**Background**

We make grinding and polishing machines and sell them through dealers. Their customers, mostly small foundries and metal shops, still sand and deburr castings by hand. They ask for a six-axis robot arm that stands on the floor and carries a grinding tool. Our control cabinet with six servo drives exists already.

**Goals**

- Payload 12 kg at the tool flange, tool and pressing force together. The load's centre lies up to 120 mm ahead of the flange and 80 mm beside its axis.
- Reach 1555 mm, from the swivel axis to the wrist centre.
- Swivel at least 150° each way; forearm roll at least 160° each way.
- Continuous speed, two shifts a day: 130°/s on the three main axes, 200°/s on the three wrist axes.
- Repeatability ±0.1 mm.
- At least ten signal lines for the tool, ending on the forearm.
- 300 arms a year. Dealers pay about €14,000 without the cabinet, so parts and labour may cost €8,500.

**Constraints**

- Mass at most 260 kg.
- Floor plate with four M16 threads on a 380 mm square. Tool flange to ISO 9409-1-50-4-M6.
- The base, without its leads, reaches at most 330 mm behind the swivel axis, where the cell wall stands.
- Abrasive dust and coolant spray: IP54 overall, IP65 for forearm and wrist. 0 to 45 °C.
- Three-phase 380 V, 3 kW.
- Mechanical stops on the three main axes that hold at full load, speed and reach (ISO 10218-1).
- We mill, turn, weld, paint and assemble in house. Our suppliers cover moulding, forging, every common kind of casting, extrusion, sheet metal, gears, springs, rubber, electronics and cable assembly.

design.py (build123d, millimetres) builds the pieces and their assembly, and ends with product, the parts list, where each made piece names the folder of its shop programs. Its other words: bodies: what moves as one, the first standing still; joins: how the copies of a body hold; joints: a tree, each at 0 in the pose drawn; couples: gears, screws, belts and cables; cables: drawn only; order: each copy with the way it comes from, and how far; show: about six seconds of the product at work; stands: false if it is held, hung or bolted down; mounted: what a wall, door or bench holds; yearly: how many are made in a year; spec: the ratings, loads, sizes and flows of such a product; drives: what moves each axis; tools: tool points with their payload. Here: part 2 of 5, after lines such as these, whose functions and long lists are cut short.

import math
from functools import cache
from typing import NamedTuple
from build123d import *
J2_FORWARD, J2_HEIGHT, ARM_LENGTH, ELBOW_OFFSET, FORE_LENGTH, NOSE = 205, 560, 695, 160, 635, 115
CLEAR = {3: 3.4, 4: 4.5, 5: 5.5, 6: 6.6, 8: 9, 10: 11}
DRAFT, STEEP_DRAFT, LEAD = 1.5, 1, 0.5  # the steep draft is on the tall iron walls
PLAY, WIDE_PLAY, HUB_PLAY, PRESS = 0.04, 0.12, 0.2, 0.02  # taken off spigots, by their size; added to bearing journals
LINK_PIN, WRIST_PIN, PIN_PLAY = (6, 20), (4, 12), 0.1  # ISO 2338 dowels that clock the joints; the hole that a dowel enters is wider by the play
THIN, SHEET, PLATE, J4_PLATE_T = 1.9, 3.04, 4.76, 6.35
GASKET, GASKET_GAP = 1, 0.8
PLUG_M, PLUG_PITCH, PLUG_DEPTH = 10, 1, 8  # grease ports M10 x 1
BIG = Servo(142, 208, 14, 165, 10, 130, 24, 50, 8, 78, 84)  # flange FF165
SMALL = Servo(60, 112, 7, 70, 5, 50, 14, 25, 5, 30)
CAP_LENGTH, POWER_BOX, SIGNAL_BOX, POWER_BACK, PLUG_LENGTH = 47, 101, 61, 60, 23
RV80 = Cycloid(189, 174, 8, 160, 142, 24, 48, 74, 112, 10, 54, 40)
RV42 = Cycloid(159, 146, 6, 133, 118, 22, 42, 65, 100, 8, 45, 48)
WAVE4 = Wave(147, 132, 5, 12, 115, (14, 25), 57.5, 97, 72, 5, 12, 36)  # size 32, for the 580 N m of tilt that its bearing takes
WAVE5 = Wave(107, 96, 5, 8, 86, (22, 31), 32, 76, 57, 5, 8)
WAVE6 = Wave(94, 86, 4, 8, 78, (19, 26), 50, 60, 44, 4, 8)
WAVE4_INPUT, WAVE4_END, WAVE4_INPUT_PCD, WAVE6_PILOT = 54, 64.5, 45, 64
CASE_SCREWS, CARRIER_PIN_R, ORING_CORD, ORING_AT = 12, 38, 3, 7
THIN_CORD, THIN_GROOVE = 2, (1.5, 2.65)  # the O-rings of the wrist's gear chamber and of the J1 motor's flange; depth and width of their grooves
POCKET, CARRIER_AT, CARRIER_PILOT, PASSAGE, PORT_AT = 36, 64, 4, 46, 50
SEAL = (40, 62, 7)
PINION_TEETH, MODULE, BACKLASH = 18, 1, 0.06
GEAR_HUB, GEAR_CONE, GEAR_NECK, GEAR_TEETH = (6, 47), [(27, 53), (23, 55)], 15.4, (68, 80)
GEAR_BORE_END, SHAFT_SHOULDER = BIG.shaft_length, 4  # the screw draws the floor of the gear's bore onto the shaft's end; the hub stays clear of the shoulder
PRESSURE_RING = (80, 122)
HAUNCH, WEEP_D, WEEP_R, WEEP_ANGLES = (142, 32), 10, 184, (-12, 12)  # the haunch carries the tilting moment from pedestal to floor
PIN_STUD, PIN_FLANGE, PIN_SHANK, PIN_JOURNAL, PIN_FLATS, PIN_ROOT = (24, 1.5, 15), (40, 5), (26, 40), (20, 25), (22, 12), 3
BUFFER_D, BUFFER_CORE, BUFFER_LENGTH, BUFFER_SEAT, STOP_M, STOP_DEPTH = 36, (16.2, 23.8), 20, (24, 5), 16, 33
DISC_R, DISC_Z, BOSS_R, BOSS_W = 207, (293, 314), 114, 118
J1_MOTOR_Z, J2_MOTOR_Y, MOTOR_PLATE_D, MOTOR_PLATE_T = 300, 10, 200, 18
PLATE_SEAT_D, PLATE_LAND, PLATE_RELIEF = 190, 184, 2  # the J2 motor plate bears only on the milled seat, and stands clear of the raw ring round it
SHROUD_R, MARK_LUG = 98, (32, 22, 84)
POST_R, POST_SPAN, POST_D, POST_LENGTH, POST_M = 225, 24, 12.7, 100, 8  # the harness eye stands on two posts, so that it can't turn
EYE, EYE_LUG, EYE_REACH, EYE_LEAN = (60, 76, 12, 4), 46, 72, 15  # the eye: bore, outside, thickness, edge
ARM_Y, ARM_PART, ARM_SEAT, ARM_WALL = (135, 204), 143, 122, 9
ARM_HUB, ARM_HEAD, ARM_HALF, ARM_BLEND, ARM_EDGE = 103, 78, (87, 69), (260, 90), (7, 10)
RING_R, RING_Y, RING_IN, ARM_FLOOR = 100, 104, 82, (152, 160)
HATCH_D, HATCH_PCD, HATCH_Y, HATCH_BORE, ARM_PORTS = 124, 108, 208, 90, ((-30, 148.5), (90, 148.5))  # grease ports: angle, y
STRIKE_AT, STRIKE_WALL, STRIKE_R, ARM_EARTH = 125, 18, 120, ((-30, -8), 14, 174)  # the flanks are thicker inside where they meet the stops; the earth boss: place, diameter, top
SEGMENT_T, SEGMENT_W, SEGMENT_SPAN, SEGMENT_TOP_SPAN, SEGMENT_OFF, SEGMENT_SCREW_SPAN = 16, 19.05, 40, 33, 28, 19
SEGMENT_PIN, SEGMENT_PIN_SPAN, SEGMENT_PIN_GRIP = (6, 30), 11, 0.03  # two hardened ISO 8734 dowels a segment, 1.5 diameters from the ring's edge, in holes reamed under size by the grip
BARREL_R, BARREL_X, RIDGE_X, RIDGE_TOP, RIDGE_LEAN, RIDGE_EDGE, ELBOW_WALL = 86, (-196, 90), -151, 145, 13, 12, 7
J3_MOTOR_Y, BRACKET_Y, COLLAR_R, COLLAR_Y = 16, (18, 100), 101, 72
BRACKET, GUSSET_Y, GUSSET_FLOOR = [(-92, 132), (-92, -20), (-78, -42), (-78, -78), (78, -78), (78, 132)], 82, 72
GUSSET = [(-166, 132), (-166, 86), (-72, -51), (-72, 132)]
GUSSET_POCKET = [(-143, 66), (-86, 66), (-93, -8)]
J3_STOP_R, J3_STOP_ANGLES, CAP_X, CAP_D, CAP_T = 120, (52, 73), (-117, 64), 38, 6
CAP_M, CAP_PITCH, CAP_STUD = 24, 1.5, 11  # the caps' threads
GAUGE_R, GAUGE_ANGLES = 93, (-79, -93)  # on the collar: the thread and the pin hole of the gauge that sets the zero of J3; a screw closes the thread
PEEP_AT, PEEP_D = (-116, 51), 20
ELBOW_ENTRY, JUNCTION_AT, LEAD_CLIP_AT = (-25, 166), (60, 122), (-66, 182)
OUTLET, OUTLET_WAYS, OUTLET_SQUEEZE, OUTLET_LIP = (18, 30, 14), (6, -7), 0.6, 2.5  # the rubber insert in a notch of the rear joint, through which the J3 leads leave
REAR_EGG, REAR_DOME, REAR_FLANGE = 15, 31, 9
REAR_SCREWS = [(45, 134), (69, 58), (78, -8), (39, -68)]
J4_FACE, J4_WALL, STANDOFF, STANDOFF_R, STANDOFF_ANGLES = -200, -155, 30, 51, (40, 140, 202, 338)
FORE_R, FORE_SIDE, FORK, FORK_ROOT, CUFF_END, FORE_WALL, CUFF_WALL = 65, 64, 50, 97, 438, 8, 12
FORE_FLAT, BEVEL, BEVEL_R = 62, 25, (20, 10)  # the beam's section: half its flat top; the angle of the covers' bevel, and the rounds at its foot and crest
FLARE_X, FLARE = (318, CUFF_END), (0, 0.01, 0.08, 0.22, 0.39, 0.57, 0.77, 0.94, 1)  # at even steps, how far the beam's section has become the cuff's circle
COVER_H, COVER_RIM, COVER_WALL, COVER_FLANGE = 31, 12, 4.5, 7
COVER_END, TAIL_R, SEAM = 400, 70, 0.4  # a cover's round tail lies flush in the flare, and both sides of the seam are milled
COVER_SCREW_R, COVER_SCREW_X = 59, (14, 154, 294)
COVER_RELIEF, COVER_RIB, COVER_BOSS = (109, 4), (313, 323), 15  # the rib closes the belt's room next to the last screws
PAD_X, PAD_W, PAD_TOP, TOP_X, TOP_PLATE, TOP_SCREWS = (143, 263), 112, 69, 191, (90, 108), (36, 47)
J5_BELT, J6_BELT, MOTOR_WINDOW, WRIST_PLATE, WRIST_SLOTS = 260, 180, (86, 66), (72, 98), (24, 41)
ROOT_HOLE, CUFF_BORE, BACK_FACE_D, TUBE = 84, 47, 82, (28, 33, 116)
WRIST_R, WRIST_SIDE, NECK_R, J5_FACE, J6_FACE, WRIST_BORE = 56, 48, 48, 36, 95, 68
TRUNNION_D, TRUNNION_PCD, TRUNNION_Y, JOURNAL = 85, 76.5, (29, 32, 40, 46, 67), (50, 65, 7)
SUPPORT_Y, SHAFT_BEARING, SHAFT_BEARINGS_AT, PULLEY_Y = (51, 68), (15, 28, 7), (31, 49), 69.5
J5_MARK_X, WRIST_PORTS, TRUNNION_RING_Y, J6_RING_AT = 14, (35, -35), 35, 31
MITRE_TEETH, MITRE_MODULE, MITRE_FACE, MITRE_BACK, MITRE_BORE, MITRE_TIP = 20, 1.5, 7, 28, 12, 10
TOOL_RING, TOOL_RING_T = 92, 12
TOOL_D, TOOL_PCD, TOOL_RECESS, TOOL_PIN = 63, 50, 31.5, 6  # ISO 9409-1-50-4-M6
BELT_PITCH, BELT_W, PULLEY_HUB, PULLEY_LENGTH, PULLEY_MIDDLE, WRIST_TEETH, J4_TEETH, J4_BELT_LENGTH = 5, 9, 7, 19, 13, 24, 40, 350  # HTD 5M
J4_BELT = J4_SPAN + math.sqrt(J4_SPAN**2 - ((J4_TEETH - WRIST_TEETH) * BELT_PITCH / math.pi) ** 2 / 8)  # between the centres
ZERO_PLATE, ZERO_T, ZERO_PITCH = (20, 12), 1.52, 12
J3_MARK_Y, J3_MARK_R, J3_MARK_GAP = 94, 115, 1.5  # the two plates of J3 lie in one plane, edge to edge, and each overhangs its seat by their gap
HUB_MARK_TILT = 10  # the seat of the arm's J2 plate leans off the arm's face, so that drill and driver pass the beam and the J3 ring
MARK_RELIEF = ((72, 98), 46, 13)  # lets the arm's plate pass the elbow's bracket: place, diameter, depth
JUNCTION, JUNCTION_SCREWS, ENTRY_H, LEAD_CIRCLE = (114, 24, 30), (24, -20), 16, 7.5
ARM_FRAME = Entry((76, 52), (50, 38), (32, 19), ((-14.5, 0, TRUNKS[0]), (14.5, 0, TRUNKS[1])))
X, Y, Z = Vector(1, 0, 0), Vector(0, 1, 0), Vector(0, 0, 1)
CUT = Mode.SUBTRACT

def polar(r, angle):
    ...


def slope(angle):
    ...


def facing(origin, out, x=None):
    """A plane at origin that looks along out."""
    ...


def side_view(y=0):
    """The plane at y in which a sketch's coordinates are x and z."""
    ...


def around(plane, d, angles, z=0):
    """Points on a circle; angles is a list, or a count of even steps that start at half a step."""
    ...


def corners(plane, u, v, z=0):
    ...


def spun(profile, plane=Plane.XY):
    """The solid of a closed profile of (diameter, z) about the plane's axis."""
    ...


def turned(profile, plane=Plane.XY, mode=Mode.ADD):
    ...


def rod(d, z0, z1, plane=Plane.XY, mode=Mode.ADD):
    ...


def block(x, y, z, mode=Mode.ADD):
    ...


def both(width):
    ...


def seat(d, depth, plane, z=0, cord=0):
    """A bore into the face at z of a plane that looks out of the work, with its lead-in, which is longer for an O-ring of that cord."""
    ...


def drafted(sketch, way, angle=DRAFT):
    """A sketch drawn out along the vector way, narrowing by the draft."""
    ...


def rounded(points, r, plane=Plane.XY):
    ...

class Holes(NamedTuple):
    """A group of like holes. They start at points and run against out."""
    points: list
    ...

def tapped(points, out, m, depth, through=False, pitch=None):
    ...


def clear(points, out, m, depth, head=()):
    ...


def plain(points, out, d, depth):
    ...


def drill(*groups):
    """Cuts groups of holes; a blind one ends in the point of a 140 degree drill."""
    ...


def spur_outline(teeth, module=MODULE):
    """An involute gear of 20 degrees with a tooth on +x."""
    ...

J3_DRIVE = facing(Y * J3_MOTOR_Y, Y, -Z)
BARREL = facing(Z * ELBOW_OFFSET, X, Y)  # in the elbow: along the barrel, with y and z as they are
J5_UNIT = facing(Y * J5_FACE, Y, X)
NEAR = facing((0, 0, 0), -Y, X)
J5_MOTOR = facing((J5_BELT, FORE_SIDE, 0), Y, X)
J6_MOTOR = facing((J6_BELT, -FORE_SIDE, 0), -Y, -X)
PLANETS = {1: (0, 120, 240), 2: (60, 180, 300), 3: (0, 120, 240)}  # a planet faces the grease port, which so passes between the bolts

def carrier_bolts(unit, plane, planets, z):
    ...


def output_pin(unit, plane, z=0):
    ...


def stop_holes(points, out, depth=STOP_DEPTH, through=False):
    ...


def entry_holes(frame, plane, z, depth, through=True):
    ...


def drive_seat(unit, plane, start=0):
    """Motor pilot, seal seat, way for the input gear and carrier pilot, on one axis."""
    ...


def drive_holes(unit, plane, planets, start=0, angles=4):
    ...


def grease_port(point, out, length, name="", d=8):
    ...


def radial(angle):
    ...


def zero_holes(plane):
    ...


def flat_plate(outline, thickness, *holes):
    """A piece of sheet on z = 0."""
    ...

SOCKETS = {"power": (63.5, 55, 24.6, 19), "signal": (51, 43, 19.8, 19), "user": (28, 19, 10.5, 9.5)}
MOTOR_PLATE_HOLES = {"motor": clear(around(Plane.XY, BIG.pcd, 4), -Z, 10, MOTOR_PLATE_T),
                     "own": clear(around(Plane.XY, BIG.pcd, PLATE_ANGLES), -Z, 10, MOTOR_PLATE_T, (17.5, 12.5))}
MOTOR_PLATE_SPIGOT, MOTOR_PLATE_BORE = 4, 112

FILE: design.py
def motor_plate_profile():
    """Outside, from the motor's side; then the bore, from the same side."""
    end, spigot, relief = MOTOR_PLATE_T + MOTOR_PLATE_SPIGOT, BIG.pilot - PLAY, MOTOR_PLATE_T - PLATE_RELIEF
    return ([(MOTOR_PLATE_D - 2, 0), (MOTOR_PLATE_D, 1), (MOTOR_PLATE_D, relief), (PLATE_LAND, relief), (PLATE_LAND, MOTOR_PLATE_T), (spigot, MOTOR_PLATE_T), (spigot, end - LEAD), (spigot - 2 * LEAD, end)],
            [(BIG.pilot + 2 * LEAD, 0), (BIG.pilot, LEAD), (BIG.pilot, 5), (MOTOR_PLATE_BORE, 5), (MOTOR_PLATE_BORE, end)])


@cache
def make_j2_motor_plate():
    outside, bore = motor_plate_profile()
    with BuildPart() as part:
        turned(outside + bore[::-1])
        drill(*MOTOR_PLATE_HOLES.values())
    return part.part


GEAR_KEYWAY = (BIG.key, BIG.shaft / 2 + 3.3)  # DIN 6885: width, depth from the axis
GEAR_RELIEF = (32, 41, 45)  # the groove that the slotting tool runs out in


def input_gear_profile():
    """Outside and bore, from the motor's end."""
    hub, (start, end), tip = SEAL[0], GEAR_HUB, (PINION_TEETH + 2) * MODULE
    return ([(hub - 2, start), (hub, start + 1), (hub, end), *GEAR_CONE, (GEAR_NECK, GEAR_CONE[-1][1]), (GEAR_NECK, GEAR_TEETH[0]), (tip, GEAR_TEETH[0]), (tip, GEAR_TEETH[1])],
            [(BIG.shaft + 2 * LEAD, start), (BIG.shaft, start + LEAD), (BIG.shaft, GEAR_BORE_END), (CLEAR[6], GEAR_BORE_END), (CLEAR[6], GEAR_TEETH[1])])


@cache
def make_input_gear():
    outside, bore = input_gear_profile()
    with BuildPart() as part:
        turned([*outside[:-2], (GEAR_NECK, GEAR_TEETH[1]), (0, GEAR_TEETH[1]), (0, GEAR_HUB[0])])
        extrude(Pos(0, 0, GEAR_TEETH[0]) * spur_outline(PINION_TEETH), amount=GEAR_TEETH[1] - GEAR_TEETH[0], dir=Z)
        turned([(0, GEAR_HUB[0]), *bore, (0, GEAR_TEETH[1])], mode=CUT)
        rod(*GEAR_RELIEF, mode=CUT)
        block((0, GEAR_KEYWAY[1]), both(GEAR_KEYWAY[0]), (GEAR_HUB[0], GEAR_RELIEF[1] + 1), CUT)
    return part.part


POST_STUD, POST_RELIEF, POST_FLATS = 14, (6.2, 2.5), (11, 12)
POST_HOLES = {"eye": tapped([Vector(0, 0, POST_LENGTH)], Z, 6, 14)}


def post_profile():
    return [(POST_M - 2, -POST_STUD), (POST_M, 1 - POST_STUD), (POST_M, -POST_RELIEF[1]), (POST_RELIEF[0], -POST_RELIEF[1]), (POST_RELIEF[0], 0), (POST_D, 0), (POST_D, POST_LENGTH - LEAD), (POST_D - 2 * LEAD, POST_LENGTH)]


@cache
def make_harness_post():
    with BuildPart() as part:
        turned([(0, -POST_STUD), *post_profile(), (0, POST_LENGTH)])
        for way in (1, -1):
            block((way * POST_FLATS[0] / 2, way * POST_D), both(POST_D), (POST_LENGTH - POST_FLATS[1], POST_LENGTH), CUT)
        drill(*POST_HOLES.values())
    return part.part


EYE_HOLES = {"post": clear([Vector(0, v, EYE[2]) for v in both(POST_SPAN)], Z, 6, EYE[2])}


def eye_outline():
    lean = math.degrees(math.acos((EYE_LUG - EYE[1]) / 2 / EYE_REACH))
    lug, ring = ([Vector(x, 0) + Vector(polar(d / 2, a)) for a in (lean, far, -lean)] for x, d, far in ((0, EYE_LUG, 180), (EYE_REACH, EYE[1], 0)))
    with BuildSketch() as outline:
        with BuildLine():
            ThreePointArc(*lug)
            ThreePointArc(*ring)
            Line(lug[0], ring[0])
            Line(lug[2], ring[2])
        make_face()
    return outline.sketch


@cache
def make_harness_eye():
    """Carries the conduits of the two trunks without gripping them, so that the twist of J2 spreads back to the deck."""
    bore, _, thickness, edge = EYE
    with BuildPart() as part:
        extrude(eye_outline(), amount=thickness, dir=Z)
        rod(bore, 0, thickness, Plane(X * EYE_REACH), CUT)
        fillet(part.edges().filter_by(GeomType.CIRCLE).filter_by(lambda e: abs(e.radius - bore / 2) < 0.01), edge)
        drill(*EYE_HOLES.values())
    return part.part


PIN_NECK, PIN_RELIEF = PIN_FLANGE[1] + PIN_SHANK[1], (21.7, 3)
PIN_END = PIN_NECK + PIN_JOURNAL[1]


def stop_pin_profile():
    """The stud, from its end; and the pin, from its tip. z = 0 is the flange's seat."""
    (m, _, stud), (flange, high), shank, journal = PIN_STUD, PIN_FLANGE, PIN_SHANK[0], PIN_JOURNAL[0]
    return ([(m - 2, -stud), (m, 1 - stud), (m, -PIN_RELIEF[1]), (PIN_RELIEF[0], -PIN_RELIEF[1]), (PIN_RELIEF[0], 0), (flange, 0)],
            [(journal - 2, PIN_END), (journal, PIN_END - 1), (journal, PIN_NECK), (shank, PIN_NECK), (shank, high), (flange, high)])


@cache
def make_stop_pin():
    stud, pin = stop_pin_profile()
    with BuildPart() as part:
        turned([(0, stud[0][1]), *stud, *pin[::-1], (0, PIN_END)])
        fillet(part.edges().filter_by(GeomType.CIRCLE).filter_by_position(Axis.Z, PIN_FLANGE[1], PIN_FLANGE[1]).sort_by(SortBy.RADIUS)[0], PIN_ROOT)
        for way in (1, -1):
            block((way * PIN_FLATS[0] / 2, way * PIN_SHANK[0]), both(PIN_SHANK[0]), (PIN_NECK - PIN_FLATS[1], PIN_NECK), CUT)
    return part.part


# ================================================================ lower arm
ARM_AXES = [facing((0, 0, z), Y, X) for z in (0, ARM_LENGTH)]
ARM_BACKS = [facing((0, 0, z), -Y, X) for z in (0, ARM_LENGTH)]
ARM_MARK = facing((0, J3_MARK_Y, ARM_LENGTH - J3_MARK_R - (J3_MARK_GAP + ZERO_PLATE[1]) / 2), -Y, X)
HUB_MARK = facing((0, ARM_SEAT - 0.5 + ZERO_PLATE[1] / 2, BOSS_R + MARK_LUG[1] + ZERO_PLATE[1] / 2 * slope(HUB_MARK_TILT)), Vector(0, -slope(HUB_MARK_TILT), 1), -X)  # behind the shoulder's lug and nipple; it meets the shoulder's plate at J2 = -90, with the arm upright
SEGMENTS = [ARM_BACKS[1].offset(-RING_Y - SEGMENT_W).location * Rot(0, 0, way * SEGMENT_OFF - 90) for way in (1, -1)]
SEGMENT_SCREWS = [facing((*polar(RING_R, a), SEGMENT_W / 2), radial(a), Z) for a in both(SEGMENT_SCREW_SPAN)]
SEGMENT_PINS = [facing((RING_R, v, SEGMENT_W / 2), X, Z) for v in both(SEGMENT_PIN_SPAN)]


def arm_port(k):
    """The outlet of a reducer's grease, on the rim of its hub."""
    (angle, y), unit = ARM_PORTS[k], (RV80, RV42)[k]
    out, r = Vector(polar(1, angle)[0], 0, polar(1, angle)[1]), (ARM_HUB, ARM_HEAD)[k]
    return grease_port(ARM_AXES[k].origin + Y * y + out * r, out, r - unit.spigot / 2 + 1, f"J{k + 2} ", 6)


ARM_HOLES = {"J2 case": tapped(around(ARM_BACKS[0], RV80.pcd, CASE_SCREWS, -ARM_SEAT), -Y, RV80.screw, 20),
             "J3 case": tapped(around(ARM_BACKS[1], RV42.pcd, CASE_SCREWS, -ARM_SEAT), -Y, RV42.screw, 18),
             "hatch": tapped([p for axis in ARM_AXES for p in around(axis, HATCH_PCD, 6, HATCH_Y)], Y, 5, 11),
             "fixture": tapped([Vector(0, ARM_FLOOR[1] + 1, z) for z in (-28, ARM_LENGTH + 28)], Y, PLUG_M, ARM_FLOOR[1] + 1 - ARM_FLOOR[0], True, PLUG_PITCH),  # plugged for good after milling
             **arm_port(0), **arm_port(1),
             "earth": tapped([Vector(ARM_EARTH[0][0], ARM_EARTH[2], ARM_EARTH[0][1])], Y, 5, 10),  # on a milled and unpainted boss behind the lower hatch
             "weep": Holes([Vector(0, ARM_FLOOR[1] + 12, -ARM_HUB)], -Z, WEEP_D, ARM_WALL + 2, 0, True),
             "mark": zero_holes(ARM_MARK), "hub mark": zero_holes(HUB_MARK),
             **{f"dowel {k}": plain([(at * s.offset(1).location).position for s in SEGMENT_PINS], Plane(at).x_dir, SEGMENT_PIN[0] - SEGMENT_PIN_GRIP, RING_R - RING_IN + 2) for k, at in enumerate(SEGMENTS)},
             **{f"segment {k}": tapped([s.origin], s.z_dir, 6, RING_R - RING_IN + 0.5, True) for k, s in enumerate(Plane(at * s.location) for at in SEGMENTS for s in SEGMENT_SCREWS)}}


def arm_outline(y, inset=0):
    with BuildSketch(side_view(y)) as outline:
        Circle(ARM_HUB - inset)
        with Locations((0, ARM_LENGTH)):
            Circle(ARM_HEAD - inset)
        low, high = (half - inset for half in ARM_HALF)
        Polygon((-low, 0), (low, 0), (high, ARM_LENGTH), (-high, ARM_LENGTH), align=None)
        for (z0, z1), r in zip(((10, ARM_HUB), (ARM_LENGTH - ARM_HEAD, ARM_LENGTH - 10)), ARM_BLEND):
            fillet([v for v in outline.vertices() if z0 < v.Y < z1], r + inset)
    return outline.sketch


@cache
def arm_outside(taper=0):
    """The beam with its hubs; the mould parts on y = ARM_PART. The pattern's ring is smaller by taper at its edge."""
    with BuildPart() as part:
        for y, edge in zip(ARM_Y, ARM_EDGE):
            half = drafted(arm_outline(ARM_PART), Y * (y - ARM_PART))
            add(half.fillet(edge, half.faces().sort_by_distance((0, y * 50 - ARM_PART * 49, ARM_LENGTH / 2))[0].edges()))
        turned([(0, ARM_SEAT), (2 * ARM_HUB - 2, ARM_SEAT), (2 * ARM_HUB - 1, ARM_PART - 2), (0, ARM_PART - 2)], ARM_AXES[0])
        turned([(0, RING_Y), (2 * RING_R - taper, RING_Y), (2 * RING_R, RING_Y + SEGMENT_W + 2), (2 * RING_R + 1, ARM_PART), (0, ARM_PART)], ARM_AXES[1])
        for axis in ARM_AXES:
            turned([(0, ARM_Y[1] - 1), (HATCH_D + 3, ARM_Y[1] - 1), (HATCH_D, HATCH_Y), (0, HATCH_Y)], axis)
        for y, high in ((J3_MARK_Y, ZERO_PLATE[1] - J3_MARK_GAP), (RING_Y + 2, 32)):  # lug of the zero mark, and its web to the ring
            with BuildSketch(ARM_MARK.offset(J3_MARK_Y - y)):
                with Locations((0, -ZERO_PLATE[1] / 2)):
                    Rectangle(ZERO_PLATE[0] + 4 * (y > RING_Y), high, align=(Align.CENTER, Align.MIN))
            extrude(amount=y - ARM_Y[0] - 1, taper=-DRAFT)
        with BuildSketch(side_view(ARM_PART)) as lug:  # lug of the J2 zero mark on the hub's rim
            with Locations((0, HUB_MARK.origin.Z + (ARM_PART - HUB_MARK.origin.Y) * slope(HUB_MARK_TILT) + 1)):
                Rectangle(ZERO_PLATE[0] + 4, HUB_MARK.origin.Z - ARM_HUB + ARM_WALL, align=(Align.CENTER, Align.MAX))
        add(drafted(lug.sketch, Y * (ARM_SEAT + 1 - ARM_PART)).split(HUB_MARK, Keep.BOTTOM))
    return part.part


@cache
def arm_room(top=HATCH_Y + 1):
    """The hollow that the harness runs in, open at the two hatches."""
    with BuildPart() as part:
        extrude(arm_outline(ARM_Y[0] + ARM_WALL, ARM_WALL + 1), amount=ARM_Y[1] - ARM_Y[0] - 2 * ARM_WALL, dir=Y)
        fillet([e for f in part.faces().filter_by(Plane.XZ) for e in f.edges()], 5)
        for axis, r, plug in zip(ARM_AXES, (ARM_HUB, ARM_HEAD), ARM_HOLES["fixture"].points):
            turned([(0, ARM_Y[0]), (2 * r + 16, ARM_Y[0]), (2 * r - 16, ARM_FLOOR[1]), (0, ARM_FLOOR[1])], axis, CUT)
            rod(24, -4, 0, facing(plug, Y), CUT)
            rod(HATCH_BORE, ARM_Y[1] - ARM_WALL - 1, top, axis)
        for x in both(2 * (ARM_HALF[0] + (ARM_HALF[1] - ARM_HALF[0]) * STRIKE_AT / ARM_LENGTH - STRIKE_WALL + STRIKE_R)):
            rod(2 * STRIKE_R, *ARM_Y, facing((x, 0, STRIKE_AT), Y), CUT)
        rod(ARM_EARTH[1], ARM_FLOOR[1] - ARM_EARTH[2], 0, facing(ARM_HOLES["earth"].points[0], Y), CUT)
    return part.part


@cache
def make_lower_arm():
    with BuildPart() as part:
        add(arm_outside())
        add(arm_room(), mode=CUT)
        rod(2 * RING_IN, RING_Y - 1, ARM_SEAT, ARM_AXES[1], CUT)
        for back, unit in zip(ARM_BACKS, (RV80, RV42)):
            seat(unit.spigot, ARM_FLOOR[0] - ARM_SEAT, back, -ARM_SEAT, ORING_CORD)
        drill(*ARM_HOLES.values())
    return part.part


HATCH_HOLES = {"entry": entry_holes(ARM_FRAME, Plane.XY, PLATE, PLATE)}


def hatch_outline(gasket):
    with BuildSketch() as outline:
        Circle(HATCH_D / 2)
        with PolarLocations(HATCH_PCD / 2, 6, 30):
            Circle(CLEAR[5] / 2, mode=CUT)
        if gasket:
            Circle(HATCH_BORE / 2 + 1, mode=CUT)
        else:
            RectangleRounded(*ARM_FRAME.cut_out, 5, mode=CUT)
    return outline.sketch


@cache
def make_arm_hatch():
    return flat_plate(hatch_outline(False), PLATE, *HATCH_HOLES.values())


@cache
def make_hatch_gasket():
    return flat_plate(hatch_outline(True), GASKET)


SEGMENT_HOLES = [clear([s.origin + s.z_dir * SEGMENT_T], s.z_dir, 6, SEGMENT_T + 1, (13.8, 0)) for s in SEGMENT_SCREWS]
SEGMENT_PIN_HOLES = plain([s.origin + X * SEGMENT_T for s in SEGMENT_PINS], X, SEGMENT_PIN[0] + PIN_PLAY, SEGMENT_T + 1)  # the dowels take the blow


def segment_outline():
    """The ends lean back, so that the buffer meets a flat."""
    with BuildSketch() as outline:
        with BuildLine():
            inner, outer = ([polar(r, a) for a in (-span / 2, 0, span / 2)] for r, span in ((RING_R, SEGMENT_SPAN), (RING_R + SEGMENT_T, SEGMENT_TOP_SPAN)))
            ThreePointArc(*inner)
            ThreePointArc(*outer)
            Line(inner[0], outer[0])
            Line(inner[2], outer[2])
        make_face()
        fillet(outline.vertices(), 2)
    return outline.sketch


@cache
def make_stop_segment():
    return flat_plate(segment_outline(), SEGMENT_W, *SEGMENT_HOLES, SEGMENT_PIN_HOLES)


ZERO_LINE = (0.3, 0.3, 4)  # engraved: width, depth, length


def zero_outline():
    with BuildSketch() as outline:
        RectangleRounded(*ZERO_PLATE, 1)
        with GridLocations(ZERO_PITCH, 1, 2, 1):
            Circle(CLEAR[3] / 2, mode=CUT)
    return outline.sketch


@cache
def make_zero_plate():
    with BuildPart() as part:
        extrude(zero_outline(), amount=ZERO_T)
        block(both(ZERO_LINE[0]), (ZERO_PLATE[1] / 2 - ZERO_LINE[2], ZERO_PLATE[1] / 2), (ZERO_T - ZERO_LINE[1], ZERO_T), CUT)
    return part.part


# ================================================================ elbow
RIDGE_Z = ELBOW_OFFSET + RIDGE_TOP
CAP_SEAT = RIDGE_Z - 1.5
ELBOW_MARK = facing((BARREL_X[0] + 1 + ZERO_PLATE[1] / 2, -BARREL_R - 0.5, ELBOW_OFFSET), -Y, Z)
COLLAR_MARK = facing((0, J3_MARK_Y, (J3_MARK_GAP + ZERO_PLATE[1]) / 2 - J3_MARK_R), -Y, -X)
ELBOW_PAD = facing((ELBOW_ENTRY[0], BRACKET_Y[1], ELBOW_ENTRY[1]), Y, X)
JUNCTION_SEAT = facing((JUNCTION_AT[0], 0, JUNCTION_AT[1]), X, Y)
LEAD_CLIP_SEAT = facing((JUNCTION_AT[0], *LEAD_CLIP_AT), X, -Y)
OUTLET_SEAT = Plane((BARREL_X[1] - OUTLET[0] / 2, 0, ELBOW_OFFSET - BARREL_R - 2))
PEEP_OUT = Vector(0, *polar(-1, -RIDGE_LEAN))
PEEP = facing((PEEP_AT[0], -(BARREL_R - PEEP_AT[1] * PEEP_OUT.Z) / -PEEP_OUT.Y, ELBOW_OFFSET + PEEP_AT[1]), PEEP_OUT, X)
REAR_POINTS = [(way * y, z) for y, z in REAR_SCREWS for way in (1, -1)]
J4_SEAT = J4_FACE + WAVE4.flange[1]
ELBOW_HOLES = {**drive_holes(RV42, J3_DRIVE, PLANETS[3]),
               "stop": stop_holes([Vector(-u, BRACKET_Y[1], v) for u, v in (polar(J3_STOP_R, a) for a in J3_STOP_ANGLES)], Y),
               "entry": entry_holes(ARM_FRAME, ELBOW_PAD, 0, 11, False),
               "junction": tapped([JUNCTION_SEAT.from_local_coords((u, JUNCTION_SCREWS[1])) for u in both(2 * JUNCTION_SCREWS[0])], X, 4, 10),
               "clip": tapped([LEAD_CLIP_SEAT.origin], X, 5, 10),
               "J4": tapped(around(BARREL, WAVE4.pcd, WAVE4.count, J4_SEAT), -X, WAVE4.screw, 15.5),
               "rear": tapped([BARREL.from_local_coords((*p, BARREL_X[1])) for p in REAR_POINTS], X, 5, 13),
               "cap": tapped([Vector(x, 0, CAP_SEAT) for x in CAP_X], Z, CAP_M, ELBOW_WALL + 2.5, True, CAP_PITCH),
               "gauge": tapped(around(side_view(COLLAR_Y), 2 * GAUGE_R, GAUGE_ANGLES[:1]), -Y, 8, 12), "gauge pin": Holes(around(side_view(COLLAR_Y), 2 * GAUGE_R, GAUGE_ANGLES[1:]), -Y, 5, 8),
               "peep": Holes([PEEP.origin], PEEP_OUT, PEEP_D, ELBOW_WALL, 0, True),
               "mark": zero_holes(ELBOW_MARK), "collar mark": zero_holes(COLLAR_MARK)._replace(depth=BRACKET_Y[1] - J3_MARK_Y, through=True),
               **grease_port(Vector(0, J3_MOTOR_Y + PORT_AT - 4, BRACKET[3][1] - 1), -Z, 1 - BRACKET[3][1] - PASSAGE / 2 + 2)}

def egg(plane, inset=0):
    """The section of barrel and ridge, about the barrel's axis; the top falls away by the draft."""
    r, top = BARREL_R - inset, RIDGE_TOP - inset
    touch = polar(r, RIDGE_LEAN)
    half = (touch[0] - (top - touch[1]) * slope(RIDGE_LEAN)) / (1 - slope(DRAFT) * slope(RIDGE_LEAN))
    shoulder = top - half * slope(DRAFT)
    with BuildSketch(plane) as sketch:
        with BuildLine():
            ThreePointArc(touch, (0, -r), (-touch[0], touch[1]))
            Polyline((-touch[0], touch[1]), (-half, shoulder), (0, top), (half, shoulder), touch)
        make_face()
        fillet([v for v in sketch.vertices() if abs(v.Y - shoulder) < 0.01], max(RIDGE_EDGE + 2 - inset, 3))
    return sketch.sketch


@cache
def elbow_barrel():
    """Barrel and ridge; the mould parts on y = 0."""
    with BuildPart() as part:
        extrude(egg(BARREL.offset(RIDGE_X)), amount=BARREL_X[1] - RIDGE_X, dir=X)
        fillet(part.faces().sort_by(Axis.X)[0].edges(), RIDGE_EDGE - 2)
        rod(2 * BARREL_R, BARREL_X[0], RIDGE_X + RIDGE_EDGE, BARREL)
    return part.part


def motor_pad(inset=0):
    return rounded(corners(Plane.XY, *[BIG.side / 2 + 1 - inset] * 2), max(12 - inset, 2), side_view(J3_MOTOR_Y))


@cache
def elbow_bracket():
    """The bracket that hangs from the barrel, with the collar round the J3 reducer and the pads."""
    with BuildPart() as part:
        add(drafted(rounded(BRACKET, 12, side_view(BRACKET_Y[0])), Y * (BRACKET_Y[1] - BRACKET_Y[0]), STEEP_DRAFT))
        add(drafted(rounded(GUSSET, 5, side_view(BRACKET_Y[0])), Y * (GUSSET_Y - BRACKET_Y[0]), STEEP_DRAFT))
        turned([(0, COLLAR_Y), (2 * COLLAR_R, COLLAR_Y), (2 * COLLAR_R - 1, BRACKET_Y[1]), (0, BRACKET_Y[1])], facing((0, 0, 0), Y))
        extrude(motor_pad(), amount=BRACKET_Y[0] - J3_MOTOR_Y, dir=Y)
        with BuildSketch(ELBOW_PAD) as pad:
            with Locations((0, 8)):
                RectangleRounded(ARM_FRAME.size[0] + 8, ARM_FRAME.size[1] + 24, 6)
        extrude(amount=-30, taper=-DRAFT)
        block(both(ZERO_PLATE[0]), (J3_MARK_Y, BRACKET_Y[1]), (1.5 * J3_MARK_GAP - J3_MARK_R, 4 - COLLAR_R))  # tab of the zero mark
        rod(20, -8, 0, facing(ELBOW_HOLES["port"].points[0], -Z))
        block((BARREL_X[0], BARREL_X[0] + 14), (ELBOW_MARK.origin.Y, 4 - BARREL_R), [ELBOW_OFFSET + v for v in both(ZERO_PLATE[0] + 2)])
    return part.part


@cache
def elbow_room(end=BARREL_X[1] + 1):
    """The room of the J4 motor and the cable loop, with the bosses in it."""
    with BuildPart() as part:
        extrude(egg(BARREL.offset(RIDGE_X + ELBOW_WALL), ELBOW_WALL), amount=end - RIDGE_X - ELBOW_WALL, dir=X)
        fillet(part.faces().sort_by(Axis.X)[0].edges(), 4)
        rod(2 * (BARREL_R - ELBOW_WALL - 4), J4_WALL, RIDGE_X + 2 * ELBOW_WALL, BARREL)
        for p in ELBOW_HOLES["rear"].points:
            rod(15, -24, 0, facing(p, X), CUT)
        for p in ELBOW_HOLES["cap"].points:
            rod(CAP_D - 2, -ELBOW_HOLES["cap"].depth, 0, Plane(p), CUT)
        for p in ELBOW_HOLES["stop"].points:
            rod(STOP_M + 12, -STOP_DEPTH - 13, 0, facing(p, Y), CUT)
        for p in ELBOW_HOLES["junction"].points:
            block((p.X - 20, p.X), [p.Y + v for v in both(12)], (ELBOW_OFFSET - BARREL_R, p.Z + 6), CUT)
        for p in ELBOW_HOLES["clip"].points:
            block((p.X - 20, p.X), (-BARREL_R, p.Y + 6), [p.Z + v for v in both(14)], CUT)
        with BuildSketch(ELBOW_PAD.offset(1)):
            RectangleRounded(*ARM_FRAME.cut_out, 5)
        extrude(amount=-40)
    return part.part


def gusset_pocket(start):
    return Solid.extrude(rounded(GUSSET_POCKET, 8, side_view(start)).faces()[0], Y * (GUSSET_FLOOR - start))


@cache
def make_elbow_housing():
    with BuildPart() as part:
        add(elbow_barrel())
        add(elbow_bracket())
        add([elbow_room(), gusset_pocket(BRACKET_Y[0] - 1)], mode=CUT)
        rod(2 * RING_IN, CARRIER_AT + CARRIER_PILOT, BRACKET_Y[1], J3_DRIVE, CUT)
        drive_seat(RV42, J3_DRIVE)
        rod(WAVE4.od + 5, BARREL_X[0], J4_SEAT, BARREL, CUT)
        seat(WAVE4.body, J4_WALL - J4_SEAT + 1, facing(BARREL.origin, -X), -J4_SEAT)
        for p in ELBOW_HOLES["cap"].points:
            rod(CAP_D + 2, 0, 5, Plane(p), CUT)
        block((BARREL_X[1] - OUTLET[0], BARREL_X[1]), both(OUTLET[1]), [OUTLET_SEAT.origin.Z + v for v in (0, OUTLET[2])], CUT)
        rod(MARK_RELIEF[1], -MARK_RELIEF[2], 0, facing((MARK_RELIEF[0][0], BRACKET_Y[1], MARK_RELIEF[0][1]), Y), CUT)
        drill(*ELBOW_HOLES.values())
    return part.part


def pressure_ring_outline():
    with BuildSketch() as outline:
        Circle(PRESSURE_RING[1] / 2)
        Circle(PRESSURE_RING[0] / 2, mode=CUT)
        with Locations(*carrier_bolts(RV42, Plane.XY, PLANETS[3], 0)):
            Circle(CLEAR[RV42.bolt] / 2, mode=CUT)
    return outline.sketch


@cache
def make_pressure_ring():
    """Spreads the heads of the J3 carrier's screws over the aluminium, to 120 MPa."""
    return flat_plate(pressure_ring_outline(), PLATE)


def notches(points, ways, width, z):
    """Seats of screw heads that are open toward a cover's edge."""
    with BuildSketch(Plane.XY.offset(z)) as sketch:
        for p, way in zip(points, ways):
            SlotCenterPoint(Vector(p) + Vector(way).normalized() * 1.5 * width, p, width)
    return sketch.sketch


REAR_HOLES = {"rim": clear([Vector(*p, REAR_FLANGE) for p in REAR_POINTS], Z, 5, REAR_FLANGE)}
REAR_NOTCHES = notches(REAR_POINTS, [(y, min(z, 0)) for y, z in REAR_POINTS], 11, REAR_FLANGE)


@cache
def rear_cover_body():
    """The cover stands on z = 0 and is drawn out of the sand along z."""
    with BuildPart() as part:
        extrude(egg(Plane.XY), amount=REAR_EGG, dir=Z)
        fillet(part.faces().sort_by(Axis.Z)[-1].edges(), RIDGE_EDGE - 2)
        dome = spun([(0, 0), (2 * BARREL_R - 0.6, 0), (2 * (BARREL_R - REAR_DOME * slope(2 * DRAFT)), REAR_DOME), (0, REAR_DOME)])
        add(dome.fillet(6, dome.edges().sort_by(Axis.Z)[-1:]))
    return part.part


@cache
def rear_cover_room():
    with BuildPart() as part:
        loft([egg(Plane.XY, 16), egg(Plane.XY.offset(REAR_EGG - 5), 18)], ruled=True)
        dome = spun([(0, 0), (2 * BARREL_R - 33, 0), (2 * BARREL_R - 38, REAR_DOME - 5), (0, REAR_DOME - 5)])
        add(dome.fillet(6, dome.edges().sort_by(Axis.Z)[-1:]))
    return part.part


@cache
def make_elbow_cover():
    with BuildPart() as part:
        add(rear_cover_body())
        add(rear_cover_room(), mode=CUT)
        extrude(REAR_NOTCHES, amount=REAR_DOME, dir=Z, mode=CUT)
        drill(*REAR_HOLES.values())
    return part.part


@cache
def make_elbow_gasket():
    with BuildSketch() as outline:
        add(egg(Plane.XY))
        add(egg(Plane.XY, 14), mode=CUT)
        with Locations(*REAR_POINTS):
            Circle(CLEAR[5] / 2, mode=CUT)
    return flat_plate(outline.sketch, GASKET)


CAP_HOLES = {"spanner": Holes([Vector(u, 0, CAP_T) for u in both(22)], Z, 4, 3.5)}


def cap_profile():
    return [(CAP_M - 2, -CAP_STUD), (CAP_M, 1 - CAP_STUD), (CAP_M, -3), (CAP_M - 2.3, -3), (CAP_M - 2.3, 0), (CAP_D, 0), (CAP_D, CAP_T - 1), (CAP_D - 2, CAP_T)]


@cache
def make_top_cap():
    with BuildPart() as part:
        turned([(0, -CAP_STUD), *cap_profile(), (0, CAP_T)])
        drill(*CAP_HOLES.values())
    return part.part


SLOT = 4  # travel of a motor plate, to tension its belt; a slack belt slides off the driven pulley, which has no flanges
STANDOFFS = [polar(STANDOFF_R, a) for a in STANDOFF_ANGLES]
J4_PLATE_HOLES = {"motor": tapped(around(Plane((0, J4_BELT, J4_PLATE_T)), SMALL.pcd, 4), Z, SMALL.screw, J4_PLATE_T, True)}


def j4_plate_outline():
    with BuildSketch() as outline:
        wide, narrow, foot, way = STANDOFF_R + 6, SMALL.side / 2 + 2, -31, TUBE[1] + 8
        half = [(wide, foot), (wide, 32), (narrow, J4_BELT - 25), (narrow, J4_BELT + narrow)]
        Polygon(*half, *((-u, v) for u, v in half[::-1]), align=None)
        fillet(outline.vertices(), 6)
        SlotCenterPoint((0, foot), (0, 0), way, mode=CUT)  # open, so that the plate comes off past the wrist's leads
        with Locations((0, J4_BELT)):
            Circle(SMALL.pilot / 2 + 0.1, mode=CUT)
        with Locations(*STANDOFFS):
            SlotCenterToCenter(SLOT, CLEAR[5], rotation=90, mode=CUT)
    return outline.sketch


@cache
def make_j4_motor_plate():
    return flat_plate(j4_plate_outline(), J4_PLATE_T, *J4_PLATE_HOLES.values())


TUBE_FLANGE = (50.5, 2)


def sleeve_profile():
    """Outside and bore, from the end that lies in the forearm; z = 0 is the J4 output face."""
    hub, start = CUFF_BORE + 4 * PRESS, -CUFF_WALL
    return ([(hub - 2, start), (hub, start + 1), (hub, -TUBE_FLANGE[1]), (TUBE_FLANGE[0] - 0.5, -TUBE_FLANGE[1]), (TUBE_FLANGE[0] - 0.5, -0.2), (TUBE[1], -0.2), (TUBE[1], TUBE[2] + start - LEAD), (TUBE[1] - 2 * LEAD, TUBE[2] + start)],
            [(TUBE[0] + 8, start), (TUBE[0], start + 4), (TUBE[0], TUBE[2] + start)])


@cache
def make_cable_sleeve():
    outside, bore = sleeve_profile()
    with BuildPart() as part:
        turned(outside + bore[::-1])
    return part.part


# ================================================================ forearm
CUFF = facing(X * (FORE_LENGTH + J4_FACE), X, Y)  # on the J4 output face
SIDES = [facing(Y * way * FORE_SIDE, Y * way, X) for way in (1, -1)]
COVER_POINTS = [(-COVER_SCREW_R, 0), *((x, v) for x in COVER_SCREW_X for v in both(2 * COVER_SCREW_R))]
CUFF_MARK = facing((CUFF_END - 1 - ZERO_PLATE[1] / 2, -BARREL_R - 0.5, 0), -Y, -Z)
PRONG_MARK = facing((J5_MARK_X, (FORK + FORE_SIDE) / 2, FORE_R), Z, -X)
PRONG_SEAT = J5_FACE + WAVE5.flange[0]
TOP = Plane((TOP_X, 0, PAD_TOP))
FORE_HOLES = {"J4": clear(around(CUFF, WAVE4.face_pcd, WAVE4.face_count), X, WAVE4.face_screw, CUFF_WALL),
              "pin": plain(output_pin(WAVE4, CUFF), X, WRIST_PIN[0], CUFF_WALL),
              "top": tapped(corners(TOP, *TOP_SCREWS), Z, 4, 10), "mark": zero_holes(CUFF_MARK), "prong mark": zero_holes(PRONG_MARK)}
for name, side, motor in zip(("far", "near"), SIDES, (J5_MOTOR, J6_MOTOR)):
    FORE_HOLES[f"cover {name}"] = tapped([side.from_local_coords(p) for p in COVER_POINTS], side.z_dir, 4, 10)
    FORE_HOLES[f"prong {name}"] = tapped(around(side, WAVE5.pcd, WAVE5.count, PRONG_SEAT - FORE_SIDE), side.z_dir, WAVE5.screw, PRONG_SEAT - FORK, True)
    FORE_HOLES[f"plate {name}"] = tapped(corners(motor, *WRIST_SLOTS), side.z_dir, 4, FORE_WALL, True)


def cover_plan(inset=0, r=FORE_R):
    """The outline of a side cover, round at both ends; with the tail's radius, that of the recess which it lies in."""
    with BuildSketch() as sketch:
        with Locations(((COVER_END - r) / 2, 0)):
            SlotOverall(COVER_END + r - 2 * inset, 2 * (r - inset))
    return sketch.sketch


def beam_quarter():
    """A quarter of the section over beam and covers as (length, turn): top, round, bevel, round, side."""
    (foot, crest), (cos, sin), turn = BEVEL_R, polar(1, BEVEL), math.radians(BEVEL)
    bevel = (FORE_SIDE + GASKET_GAP + COVER_H - FORE_FLAT - foot * sin - crest * (1 - sin)) / cos
    side = FORE_R - foot * (1 - cos) - bevel * sin - crest * cos
    return [(FORE_FLAT, 0), (foot * turn, turn), (bevel, 0), (crest * (math.pi / 2 - turn), math.pi / 2 - turn), (side, 0)]


def fore_section(x, share, inset):
    """The section at x: a ring of tangent arcs, whose lengths and turns have gone over by share from the beam's to the cuff's."""
    girth, heading, walk = sum(length for length, _ in beam_quarter()), 0, [Vector()]
    for length, turn in beam_quarter():
        on_cuff = math.pi / 2 * length / girth
        turn += share * (on_cuff - turn)
        length += share * (BARREL_R * on_cuff - length) - inset * turn
        for _ in range(2):  # to the arc's middle, and to its end
            chord = 2 * length / turn * math.sin(turn / 4) if turn else length / 2
            walk.append(walk[-1] + Vector(math.cos(heading + turn / 4), -math.sin(heading + turn / 4)) * chord)
            heading += turn / 2
    quarter = [walk[0], *walk[2:-2], walk[-1]]
    ring = [Vector(x, i * p.X, j * (p.Y - walk[-1].Y)) for i, j in ((1, 1), (1, -1), (-1, -1), (-1, 1)) for p in quarter[::i * j][:-1]]
    spans = [[ring[(k + n) % len(ring)] for n in range(3)] for k in range(1, len(ring), 2)]
    return Face(Wire([Edge.make_three_point_arc(a, b, c) if (a + c - b * 2).length > 1e-6 else Edge.make_line(a, c) for a, b, c in spans]))


@cache
def forearm_skin(inset=0):
    """Beam, side covers and flare are one smooth body, from the round nose to the cuff."""
    beam, step = fore_section(0, 0, inset), (FLARE_X[1] - FLARE_X[0]) / (len(FLARE) - 1)
    with BuildPart() as part:
        revolve(beam.split(Plane.XY, Keep.BOTTOM), Axis.Y, 180)
        extrude(beam, amount=FLARE_X[0], dir=X)
        loft([fore_section(FLARE_X[0] + k * step, share, inset) for k, share in enumerate(FLARE)])
    return part.part


def cover_recess(side, wall=0):
    """What a side cover takes out of the skin, grown by a wall."""
    return Solid.extrude((side.offset(-wall).location * cover_plan(-wall, TAIL_R)).faces()[0], side.z_dir * 2 * COVER_H)


@cache
def forearm_outside():
    """The skin with its pads and its fork; the mould parts on z = 0."""
    with BuildPart() as part:
        add(forearm_skin())
        with BuildSketch(Plane.XY.offset(FORE_R)):
            with Locations((sum(PAD_X) / 2, 0)):
                RectangleRounded(PAD_X[1] - PAD_X[0], PAD_W, 8)
        extrude(amount=PAD_TOP - FORE_R, taper=10)
        block((CUFF_END - 14, CUFF_END), (CUFF_MARK.origin.Y, 4 - BARREL_R), both(ZERO_PLATE[0] + 2))
        with BuildSketch() as fork:
            with Locations((FORK_ROOT, 0)):
                RectangleRounded(2 * FORK_ROOT + FORE_R, 2 * FORK, 5, align=(Align.MAX, Align.CENTER))
        extrude(amount=FORE_R + 1, both=True, mode=CUT)
    return part.part


def motor_window(motor, length, start):
    with BuildSketch(motor.offset(start)) as window:
        with Locations(((MOTOR_WINDOW[0] - MOTOR_WINDOW[1]) / 2, 0)):
            RectangleRounded(*MOTOR_WINDOW, 6)
    return Solid.extrude(window.sketch.faces()[0], motor.z_dir * length)


@cache
def forearm_room(reach=1):
    """The room of the wrist motors, and its openings."""
    with BuildPart() as part:
        add(forearm_skin(FORE_WALL + 0.5))
        block((FORK_ROOT + FORE_WALL, CUFF.origin.X - CUFF_WALL - 2), both(4 * BARREL_R), both(4 * BARREL_R), Mode.INTERSECT)
        add([cover_recess(side, FORE_WALL) for side in SIDES], mode=CUT)
        for side in SIDES:  # bosses of the cover's screws
            for x, v in COVER_POINTS[3:]:
                rod(13, -18, 0, Plane(side.location * Pos(x, v)), CUT)
        for p in FORE_HOLES["top"].points:  # bosses of the top plate's screws
            rod(11, -17, 0, Plane(p), CUT)
        for motor in (J5_MOTOR, J6_MOTOR):
            add(motor_window(motor, FORE_WALL + 1 + reach, -FORE_WALL - 1))
        with BuildSketch(TOP.offset(reach)):
            RectangleRounded(TOP_PLATE[0] - 32, TOP_PLATE[1] - 32, 8)
        extrude(amount=-reach - 16)
        rod(ROOT_HOLE, FORK_ROOT - reach, FORK_ROOT + FORE_WALL + 1, Plane.YZ)
    return part.part


@cache
def make_forearm():
    with BuildPart() as part:
        add(forearm_outside())
        add(forearm_room(), mode=CUT)
        for side in SIDES:
            add(cover_recess(side), mode=CUT)
            rod(WAVE5.od + 1, PRONG_SEAT - FORE_SIDE, 0, side, CUT)
            seat(WAVE5.body, PRONG_SEAT - FORK + 1, side, PRONG_SEAT - FORE_SIDE)
        seat(WAVE4.face, CUFF_END - CUFF.origin.X, CUFF, CUFF_END - CUFF.origin.X)
        rod(TUBE_FLANGE[0], -TUBE_FLANGE[1], 0, CUFF, CUT)
        rod(CUFF_BORE, -CUFF_WALL, 0, CUFF, CUT)
        rod(BACK_FACE_D, -CUFF_WALL - 4, -CUFF_WALL, CUFF, CUT)
        drill(*FORE_HOLES.values())
    return part.part


COVER_HOLES = {"rim": clear([Vector(*p, COVER_FLANGE) for p in COVER_POINTS], Z, 4, COVER_FLANGE)}
COVER_NOTCHES = notches(COVER_POINTS, [(min(x, 0), v) for x, v in COVER_POINTS], 8.5, COVER_FLANGE)


def cover_skin(inset=0):
    """The forearm's skin, as it lies over a cover's joint face on z = 0."""
    return SIDES[0].offset(GASKET_GAP).location.inverse() * forearm_skin(inset)


@cache
def cover_room(bottom=0):
    """The belt's room and the hollow of the tail, with the rib between them and the bosses of the screws."""
    with BuildPart() as part:
        add(drafted(Pos(0, 0, bottom) * cover_plan(COVER_RIM), Z * (COVER_H - bottom)))
        add(cover_skin(COVER_WALL), mode=Mode.INTERSECT)
        with BuildSketch(Plane.XY.offset(bottom)):
            with Locations((sum(COVER_RIB) / 2, 0)):
                Rectangle(COVER_RIB[1] - COVER_RIB[0], 2 * FORE_R)
        extrude(amount=COVER_H - bottom, taper=-DRAFT, mode=CUT)
        for p in COVER_POINTS:
            turned([(0, bottom), (COVER_BOSS, bottom), (COVER_BOSS + 2, COVER_H), (0, COVER_H)], Plane(Vector(p)), CUT)
    return part.part


@cache
def make_side_cover():
    with BuildPart() as part:
        extrude(cover_plan(SEAM, TAIL_R), amount=2 * COVER_H, dir=Z)
        add(cover_skin(), mode=Mode.INTERSECT)
        add(cover_room(), mode=CUT)
        extrude(COVER_NOTCHES, amount=COVER_H, dir=Z, mode=CUT)
        rod(COVER_RELIEF[0], 0, COVER_RELIEF[1], mode=CUT)
        drill(*COVER_HOLES.values())
    return part.part


@cache
def make_side_gasket():
    with BuildSketch() as outline:
        add(cover_plan(SEAM))
        add(cover_plan(COVER_RIM - 1), mode=CUT)
        with Locations((sum(COVER_RIB) / 2, 0)):
            Rectangle(COVER_RIB[1] - COVER_RIB[0], 2 * FORE_R - COVER_RIM)
        with Locations(*COVER_POINTS):
            Circle(CLEAR[4] / 2, mode=CUT)
    return flat_plate(outline.sketch, GASKET)


TOP_HOLES = {"socket": tapped(corners(Plane.XY, *[SOCKETS["user"][2]] * 2, SHEET), Z, 3, SHEET, True)}


def top_outline(gasket):
    with BuildSketch() as outline:
        RectangleRounded(*TOP_PLATE, 6)
        with GridLocations(2 * TOP_SCREWS[0], 2 * TOP_SCREWS[1], 2, 2):
            Circle(CLEAR[4] / 2, mode=CUT)
        if gasket:
            RectangleRounded(TOP_PLATE[0] - 30, TOP_PLATE[1] - 30, 8, mode=CUT)
        else:
            Circle(SOCKETS["user"][1] / 2 + 0.25, mode=CUT)
    return outline.sketch


@cache
def make_top_plate():
    return flat_plate(top_outline(False), SHEET, *TOP_HOLES.values())


@cache
def make_top_gasket():
    return flat_plate(top_outline(True), GASKET)


WRIST_PLATE_HOLES = {"motor": tapped(around(Plane.XY, SMALL.pcd, 4), -Z, SMALL.screw, PLATE, True)}


def wrist_plate_outline():
    with BuildSketch() as outline:
        RectangleRounded(*WRIST_PLATE, 6)
        Circle(SMALL.pilot / 2 + 0.1, mode=CUT)
        with GridLocations(2 * WRIST_SLOTS[0], 2 * WRIST_SLOTS[1], 2, 2):
            SlotCenterToCenter(SLOT, CLEAR[4], mode=CUT)
    return outline.sketch


@cache
def make_wrist_motor_plate():
    return flat_plate(wrist_plate_outline(), PLATE, *WRIST_PLATE_HOLES.values())


# ================================================================ wrist
NECK_END, WRIST_WALL, J5_PILOT = J6_FACE - WAVE6.flange[1], 10, 3
WRIST_MARK = facing((0.5 + ZERO_PLATE[1] / 2 - NECK_END, 4 - WRIST_SIDE, 0), -Y, Z)  # its line stands out beyond the prong, and is read against the line on the tool flange
BARREL_MARK = facing((J5_MARK_X, WRIST_SIDE - ZERO_PLATE[1] / 2, FORE_R), Vector(0, slope(DRAFT), 1), X)  # meets the prong's plate when the wrist is straight
FRONT = facing(-X * NECK_END, -X, Z)
WRIST_HOLES = {"J5": clear(around(J5_UNIT, WAVE5.face_pcd, WAVE5.face_count), Y, WAVE5.face_screw, WRIST_WALL),
               "trunnion": tapped(around(NEAR, TRUNNION_PCD, 6, TRUNNION_Y[2]), -Y, 4, 12),
               "J6": tapped(around(FRONT, WAVE6.pcd, WAVE6.count), -X, WAVE6.screw, 11), "mark": zero_holes(WRIST_MARK), "barrel mark": zero_holes(BARREL_MARK),
               "pin": plain(output_pin(WAVE5, J5_UNIT), Y, WRIST_PIN[0], WRIST_WALL)}
for name, angle in zip(("fill ", "drain "), WRIST_PORTS):  # the mitre gears run in 130 g of semi-fluid grease
    out = NEAR.from_local_coords(polar(1, angle))
    WRIST_HOLES.update(grease_port(out * WRIST_R, out, WRIST_R - WRIST_BORE / 2 + 1, name))


@cache
def wrist_outside():
    """Cross barrel and neck; the mould parts on y = 0."""
    end = 2 * (WRIST_R - WRIST_SIDE * slope(DRAFT))
    with BuildPart() as part:
        turned([(0, -WRIST_SIDE), (end, -WRIST_SIDE), (2 * WRIST_R, 0), (end, WRIST_SIDE), (0, WRIST_SIDE)], NEAR)
        rod(2 * NECK_R - 1, -NECK_END, 0, FRONT)
        with BuildSketch(side_view()) as rib:  # rib of the J5 zero mark
            with Locations((J5_MARK_X, FORE_R + BARREL_MARK.origin.Y * slope(DRAFT))):
                Rectangle(ZERO_PLATE[0] + 6, 22, align=(Align.CENTER, Align.MAX))
        add(drafted(rib.sketch, Y * WRIST_SIDE))
    return part.part


@cache
def make_wrist_body():
    with BuildPart() as part:
        add(wrist_outside())
        rod(WAVE5.body + 2, J5_PILOT, WRIST_SIDE, J5_UNIT, CUT)
        seat(WAVE5.face, J5_PILOT, J5_UNIT, J5_PILOT)
        block((-NECK_END, WRIST_MARK.origin.X + 7.5), (WRIST_MARK.origin.Y, -WRIST_SIDE), both(2 * WRIST_R), CUT)
        rod(TRUNNION_D + 1, TRUNNION_Y[2], WRIST_SIDE, NEAR, CUT)
        seat(WRIST_BORE, TRUNNION_Y[2] + J5_FACE - WRIST_WALL, NEAR, TRUNNION_Y[2], THIN_CORD)
        seat(WAVE6_PILOT, WAVE6.length - WAVE6.flange[1] + 1, FRONT, 0, THIN_CORD)
        rod(40, -NECK_END + 20, 0, FRONT, CUT)
        drill(*WRIST_HOLES.values())
    return part.part


TRUNNION_HOLES = {"flange": clear(around(Plane.XY, TRUNNION_PCD, 6, TRUNNION_Y[3]), Z, 4, TRUNNION_Y[3] - TRUNNION_Y[2])}
CLIP = (29.4, 1.2, 1.3)  # DIN 472 28: groove, ring, groove width
CLIP_AT = SHAFT_BEARINGS_AT[1] + SHAFT_BEARING[2] + 0.05


def ring_groove(d, z):
    """The section of an O-ring's groove in a spigot of the wrist."""
    (low, high), bottom = (z + v for v in both(THIN_GROOVE[1])), d - 2 * THIN_GROOVE[0]
    return [(bottom, low), (d + 1, low), (d + 1, high), (bottom, high)]


def trunnion_profile():
    """Outside and bore, from the inner end; z is the distance from the wrist centre."""
    nose, pilot, flange, back, end = TRUNNION_Y
    spigot, journal, bore = WRIST_BORE - PLAY, JOURNAL[0] - PRESS, SHAFT_BEARING[1]  # the journal slides into its bearing, so that no force goes through the balls, and is set with retaining compound
    return ([(38, nose), (40, nose + 1), (40, pilot), (spigot - 2 * LEAD, pilot), (spigot, pilot + LEAD), (spigot, flange), (TRUNNION_D, flange), (TRUNNION_D, back), (journal, back), (journal, end - 1.5), (journal - 1.5, end)],
            [(bore - 3.5, nose), (bore - 3.5, SHAFT_BEARINGS_AT[0]), (bore, SHAFT_BEARINGS_AT[0]), (bore, end - LEAD), (bore + 2 * LEAD, end)])


@cache
def make_wrist_trunnion():
    outside, bore = trunnion_profile()
    with BuildPart() as part:
        turned(outside + bore[::-1])
        rod(CLIP[0], CLIP_AT, CLIP_AT + CLIP[2], mode=CUT)
        turned(ring_groove(WRIST_BORE, TRUNNION_RING_Y), mode=CUT)
        drill(*TRUNNION_HOLES.values())
    return part.part


SUPPORT_FLANGE = PRONG_SEAT + WAVE5.flange[1] - WAVE5.flange[0]
SUPPORT_HOLES = {"flange": clear(around(Plane.XY, WAVE5.pcd, WAVE5.count, SUPPORT_FLANGE), Z, WAVE5.screw, SUPPORT_FLANGE - PRONG_SEAT)}


def support_profile():
    (start, end), spigot, bore, shoulder = SUPPORT_Y, WAVE5.body - WIDE_PLAY, JOURNAL[1] - PRESS / 2, SUPPORT_Y[0] + 2 * JOURNAL[2]
    return ([(spigot - 2 * LEAD, start), (spigot, start + LEAD), (spigot, PRONG_SEAT), (WAVE5.od, PRONG_SEAT), (WAVE5.od, SUPPORT_FLANGE), (78, SUPPORT_FLANGE), (78, end - 1), (76, end)],
            [(bore + 2 * LEAD, start), (bore, start + LEAD), (bore, shoulder), (JOURNAL[1] - 4, shoulder), (JOURNAL[1] - 4, end)])


@cache
def make_bearing_support():
    outside, bore = support_profile()
    with BuildPart() as part:
        turned(outside + bore[::-1])
        drill(*SUPPORT_HOLES.values())
    return part.part


KEYS = {MITRE_BORE: (4, 2.5, 12), SMALL.shaft: (5, 3, 14), BIG.shaft: (8, 4, 30)}  # DIN 6885 by shaft: width, depth in the shaft, length
MITRE_KEY_AT, PULLEY_KEY_AT, SHAFT_END = 20, PULLEY_Y + 9, PULLEY_Y + PULLEY_LENGTH


def key_shape(shaft, z, high=None):
    """The key of a shaft, on +x with its middle at z."""
    width, depth, length = KEYS[shaft]
    with BuildSketch(Plane((shaft / 2 - depth, 0, z), x_dir=Z, z_dir=X)) as sketch:
        SlotOverall(length, width)
    return Solid.extrude(sketch.sketch.faces()[0], X * (high or min(width, 7)))


def cross_shaft_profile():
    gear, pulley, journal = MITRE_BORE - 0.02, SMALL.shaft - 0.02, SHAFT_BEARING[0] + PRESS / 2
    collar = (SHAFT_BEARINGS_AT[0] + SHAFT_BEARING[2], SHAFT_BEARINGS_AT[1])
    return [(gear - 1, MITRE_TIP), (gear, MITRE_TIP + LEAD), (gear, MITRE_BACK), (journal - 1, MITRE_BACK), (journal, MITRE_BACK + LEAD), (journal, collar[0]), (18, collar[0]), (18, collar[1]),
            (journal, collar[1]), (journal, PULLEY_Y), (pulley, PULLEY_Y), (pulley, SHAFT_END - LEAD), (pulley - 1, SHAFT_END)]


@cache
def make_cross_shaft():
    with BuildPart() as part:
        turned([(0, MITRE_TIP), *cross_shaft_profile(), (0, SHAFT_END)])
        add([key_shape(MITRE_BORE, MITRE_KEY_AT), key_shape(SMALL.shaft, PULLEY_KEY_AT)], mode=CUT)
    return part.part


TOOL_T, TOOL_PILOT, TOOL_DEPTH, TOOL_LINE = NOSE - J6_FACE, 2, 6, 0.5
TOOL_HOLES = {"tool": tapped(around(Plane.XY, TOOL_PCD, 4, TOOL_T), Z, 6, 12),
              "pin": Holes([Vector(TOOL_PCD / 2, 0, TOOL_T)], Z, TOOL_PIN, 10),
              "dowel": plain(output_pin(WAVE6, Plane.XY, TOOL_T), Z, WRIST_PIN[0], TOOL_T),
              "own": clear(around(Plane.XY, WAVE6.face_pcd, WAVE6.face_count, TOOL_T), Z, WAVE6.face_screw, TOOL_T, (7.6, 8))}


def tool_flange_profile():
    """Outside from the back to the tool face; the recess in the back; the recess in the tool face."""
    return ([(TOOL_RING - 2, -TOOL_PILOT), (TOOL_RING, 1 - TOOL_PILOT), (TOOL_RING, TOOL_RING_T - 1), (TOOL_RING - 2, TOOL_RING_T), (TOOL_D, TOOL_RING_T), (TOOL_D, TOOL_T - 1), (TOOL_D - 2, TOOL_T)],
            [(WAVE6.face + 2 * LEAD, -TOOL_PILOT), (WAVE6.face, LEAD - TOOL_PILOT), (WAVE6.face, 0), (16, 0)],
            [(TOOL_RECESS + 2 * LEAD, TOOL_T), (TOOL_RECESS, TOOL_T - LEAD), (TOOL_RECESS, TOOL_T - TOOL_DEPTH), (16, TOOL_T - TOOL_DEPTH)])


@cache
def make_tool_flange():
    outside, back, front = tool_flange_profile()
    with BuildPart() as part:
        turned(outside + front + back[::-1])
        with BuildSketch(Plane.XY.offset(-TOOL_PILOT)):  # the zero line of J6
            Polygon((0, TOOL_LINE - TOOL_RING / 2), *((u, -TOOL_LINE - TOOL_RING / 2) for u in both(4 * TOOL_LINE)), align=None)
        extrude(amount=TOOL_PILOT + TOOL_RING_T, dir=Z, mode=CUT)
        drill(*TOOL_HOLES.values())
    return part.part


# ================================================================ bought parts
def servo_rooms(m):
    """Where stator, brake and encoder lie along a motor, which stands behind z = 0."""
    end = m.length + (CAP_LENGTH if m.cap else 0)
    encoder = (m.length + 4, end - 12) if m.cap else (end - 19, end - 6)
    brake = (m.length - 52, m.length - 16) if m.cap else (end - 46, end - 26)
    return (m.flange + 10, brake[0] - 8), brake, encoder


class Plug(NamedTuple):
    wide: float
    long: float
    high: float
    thread: float = 0  # of the coupling nut; the flat plugs of the small motors latch
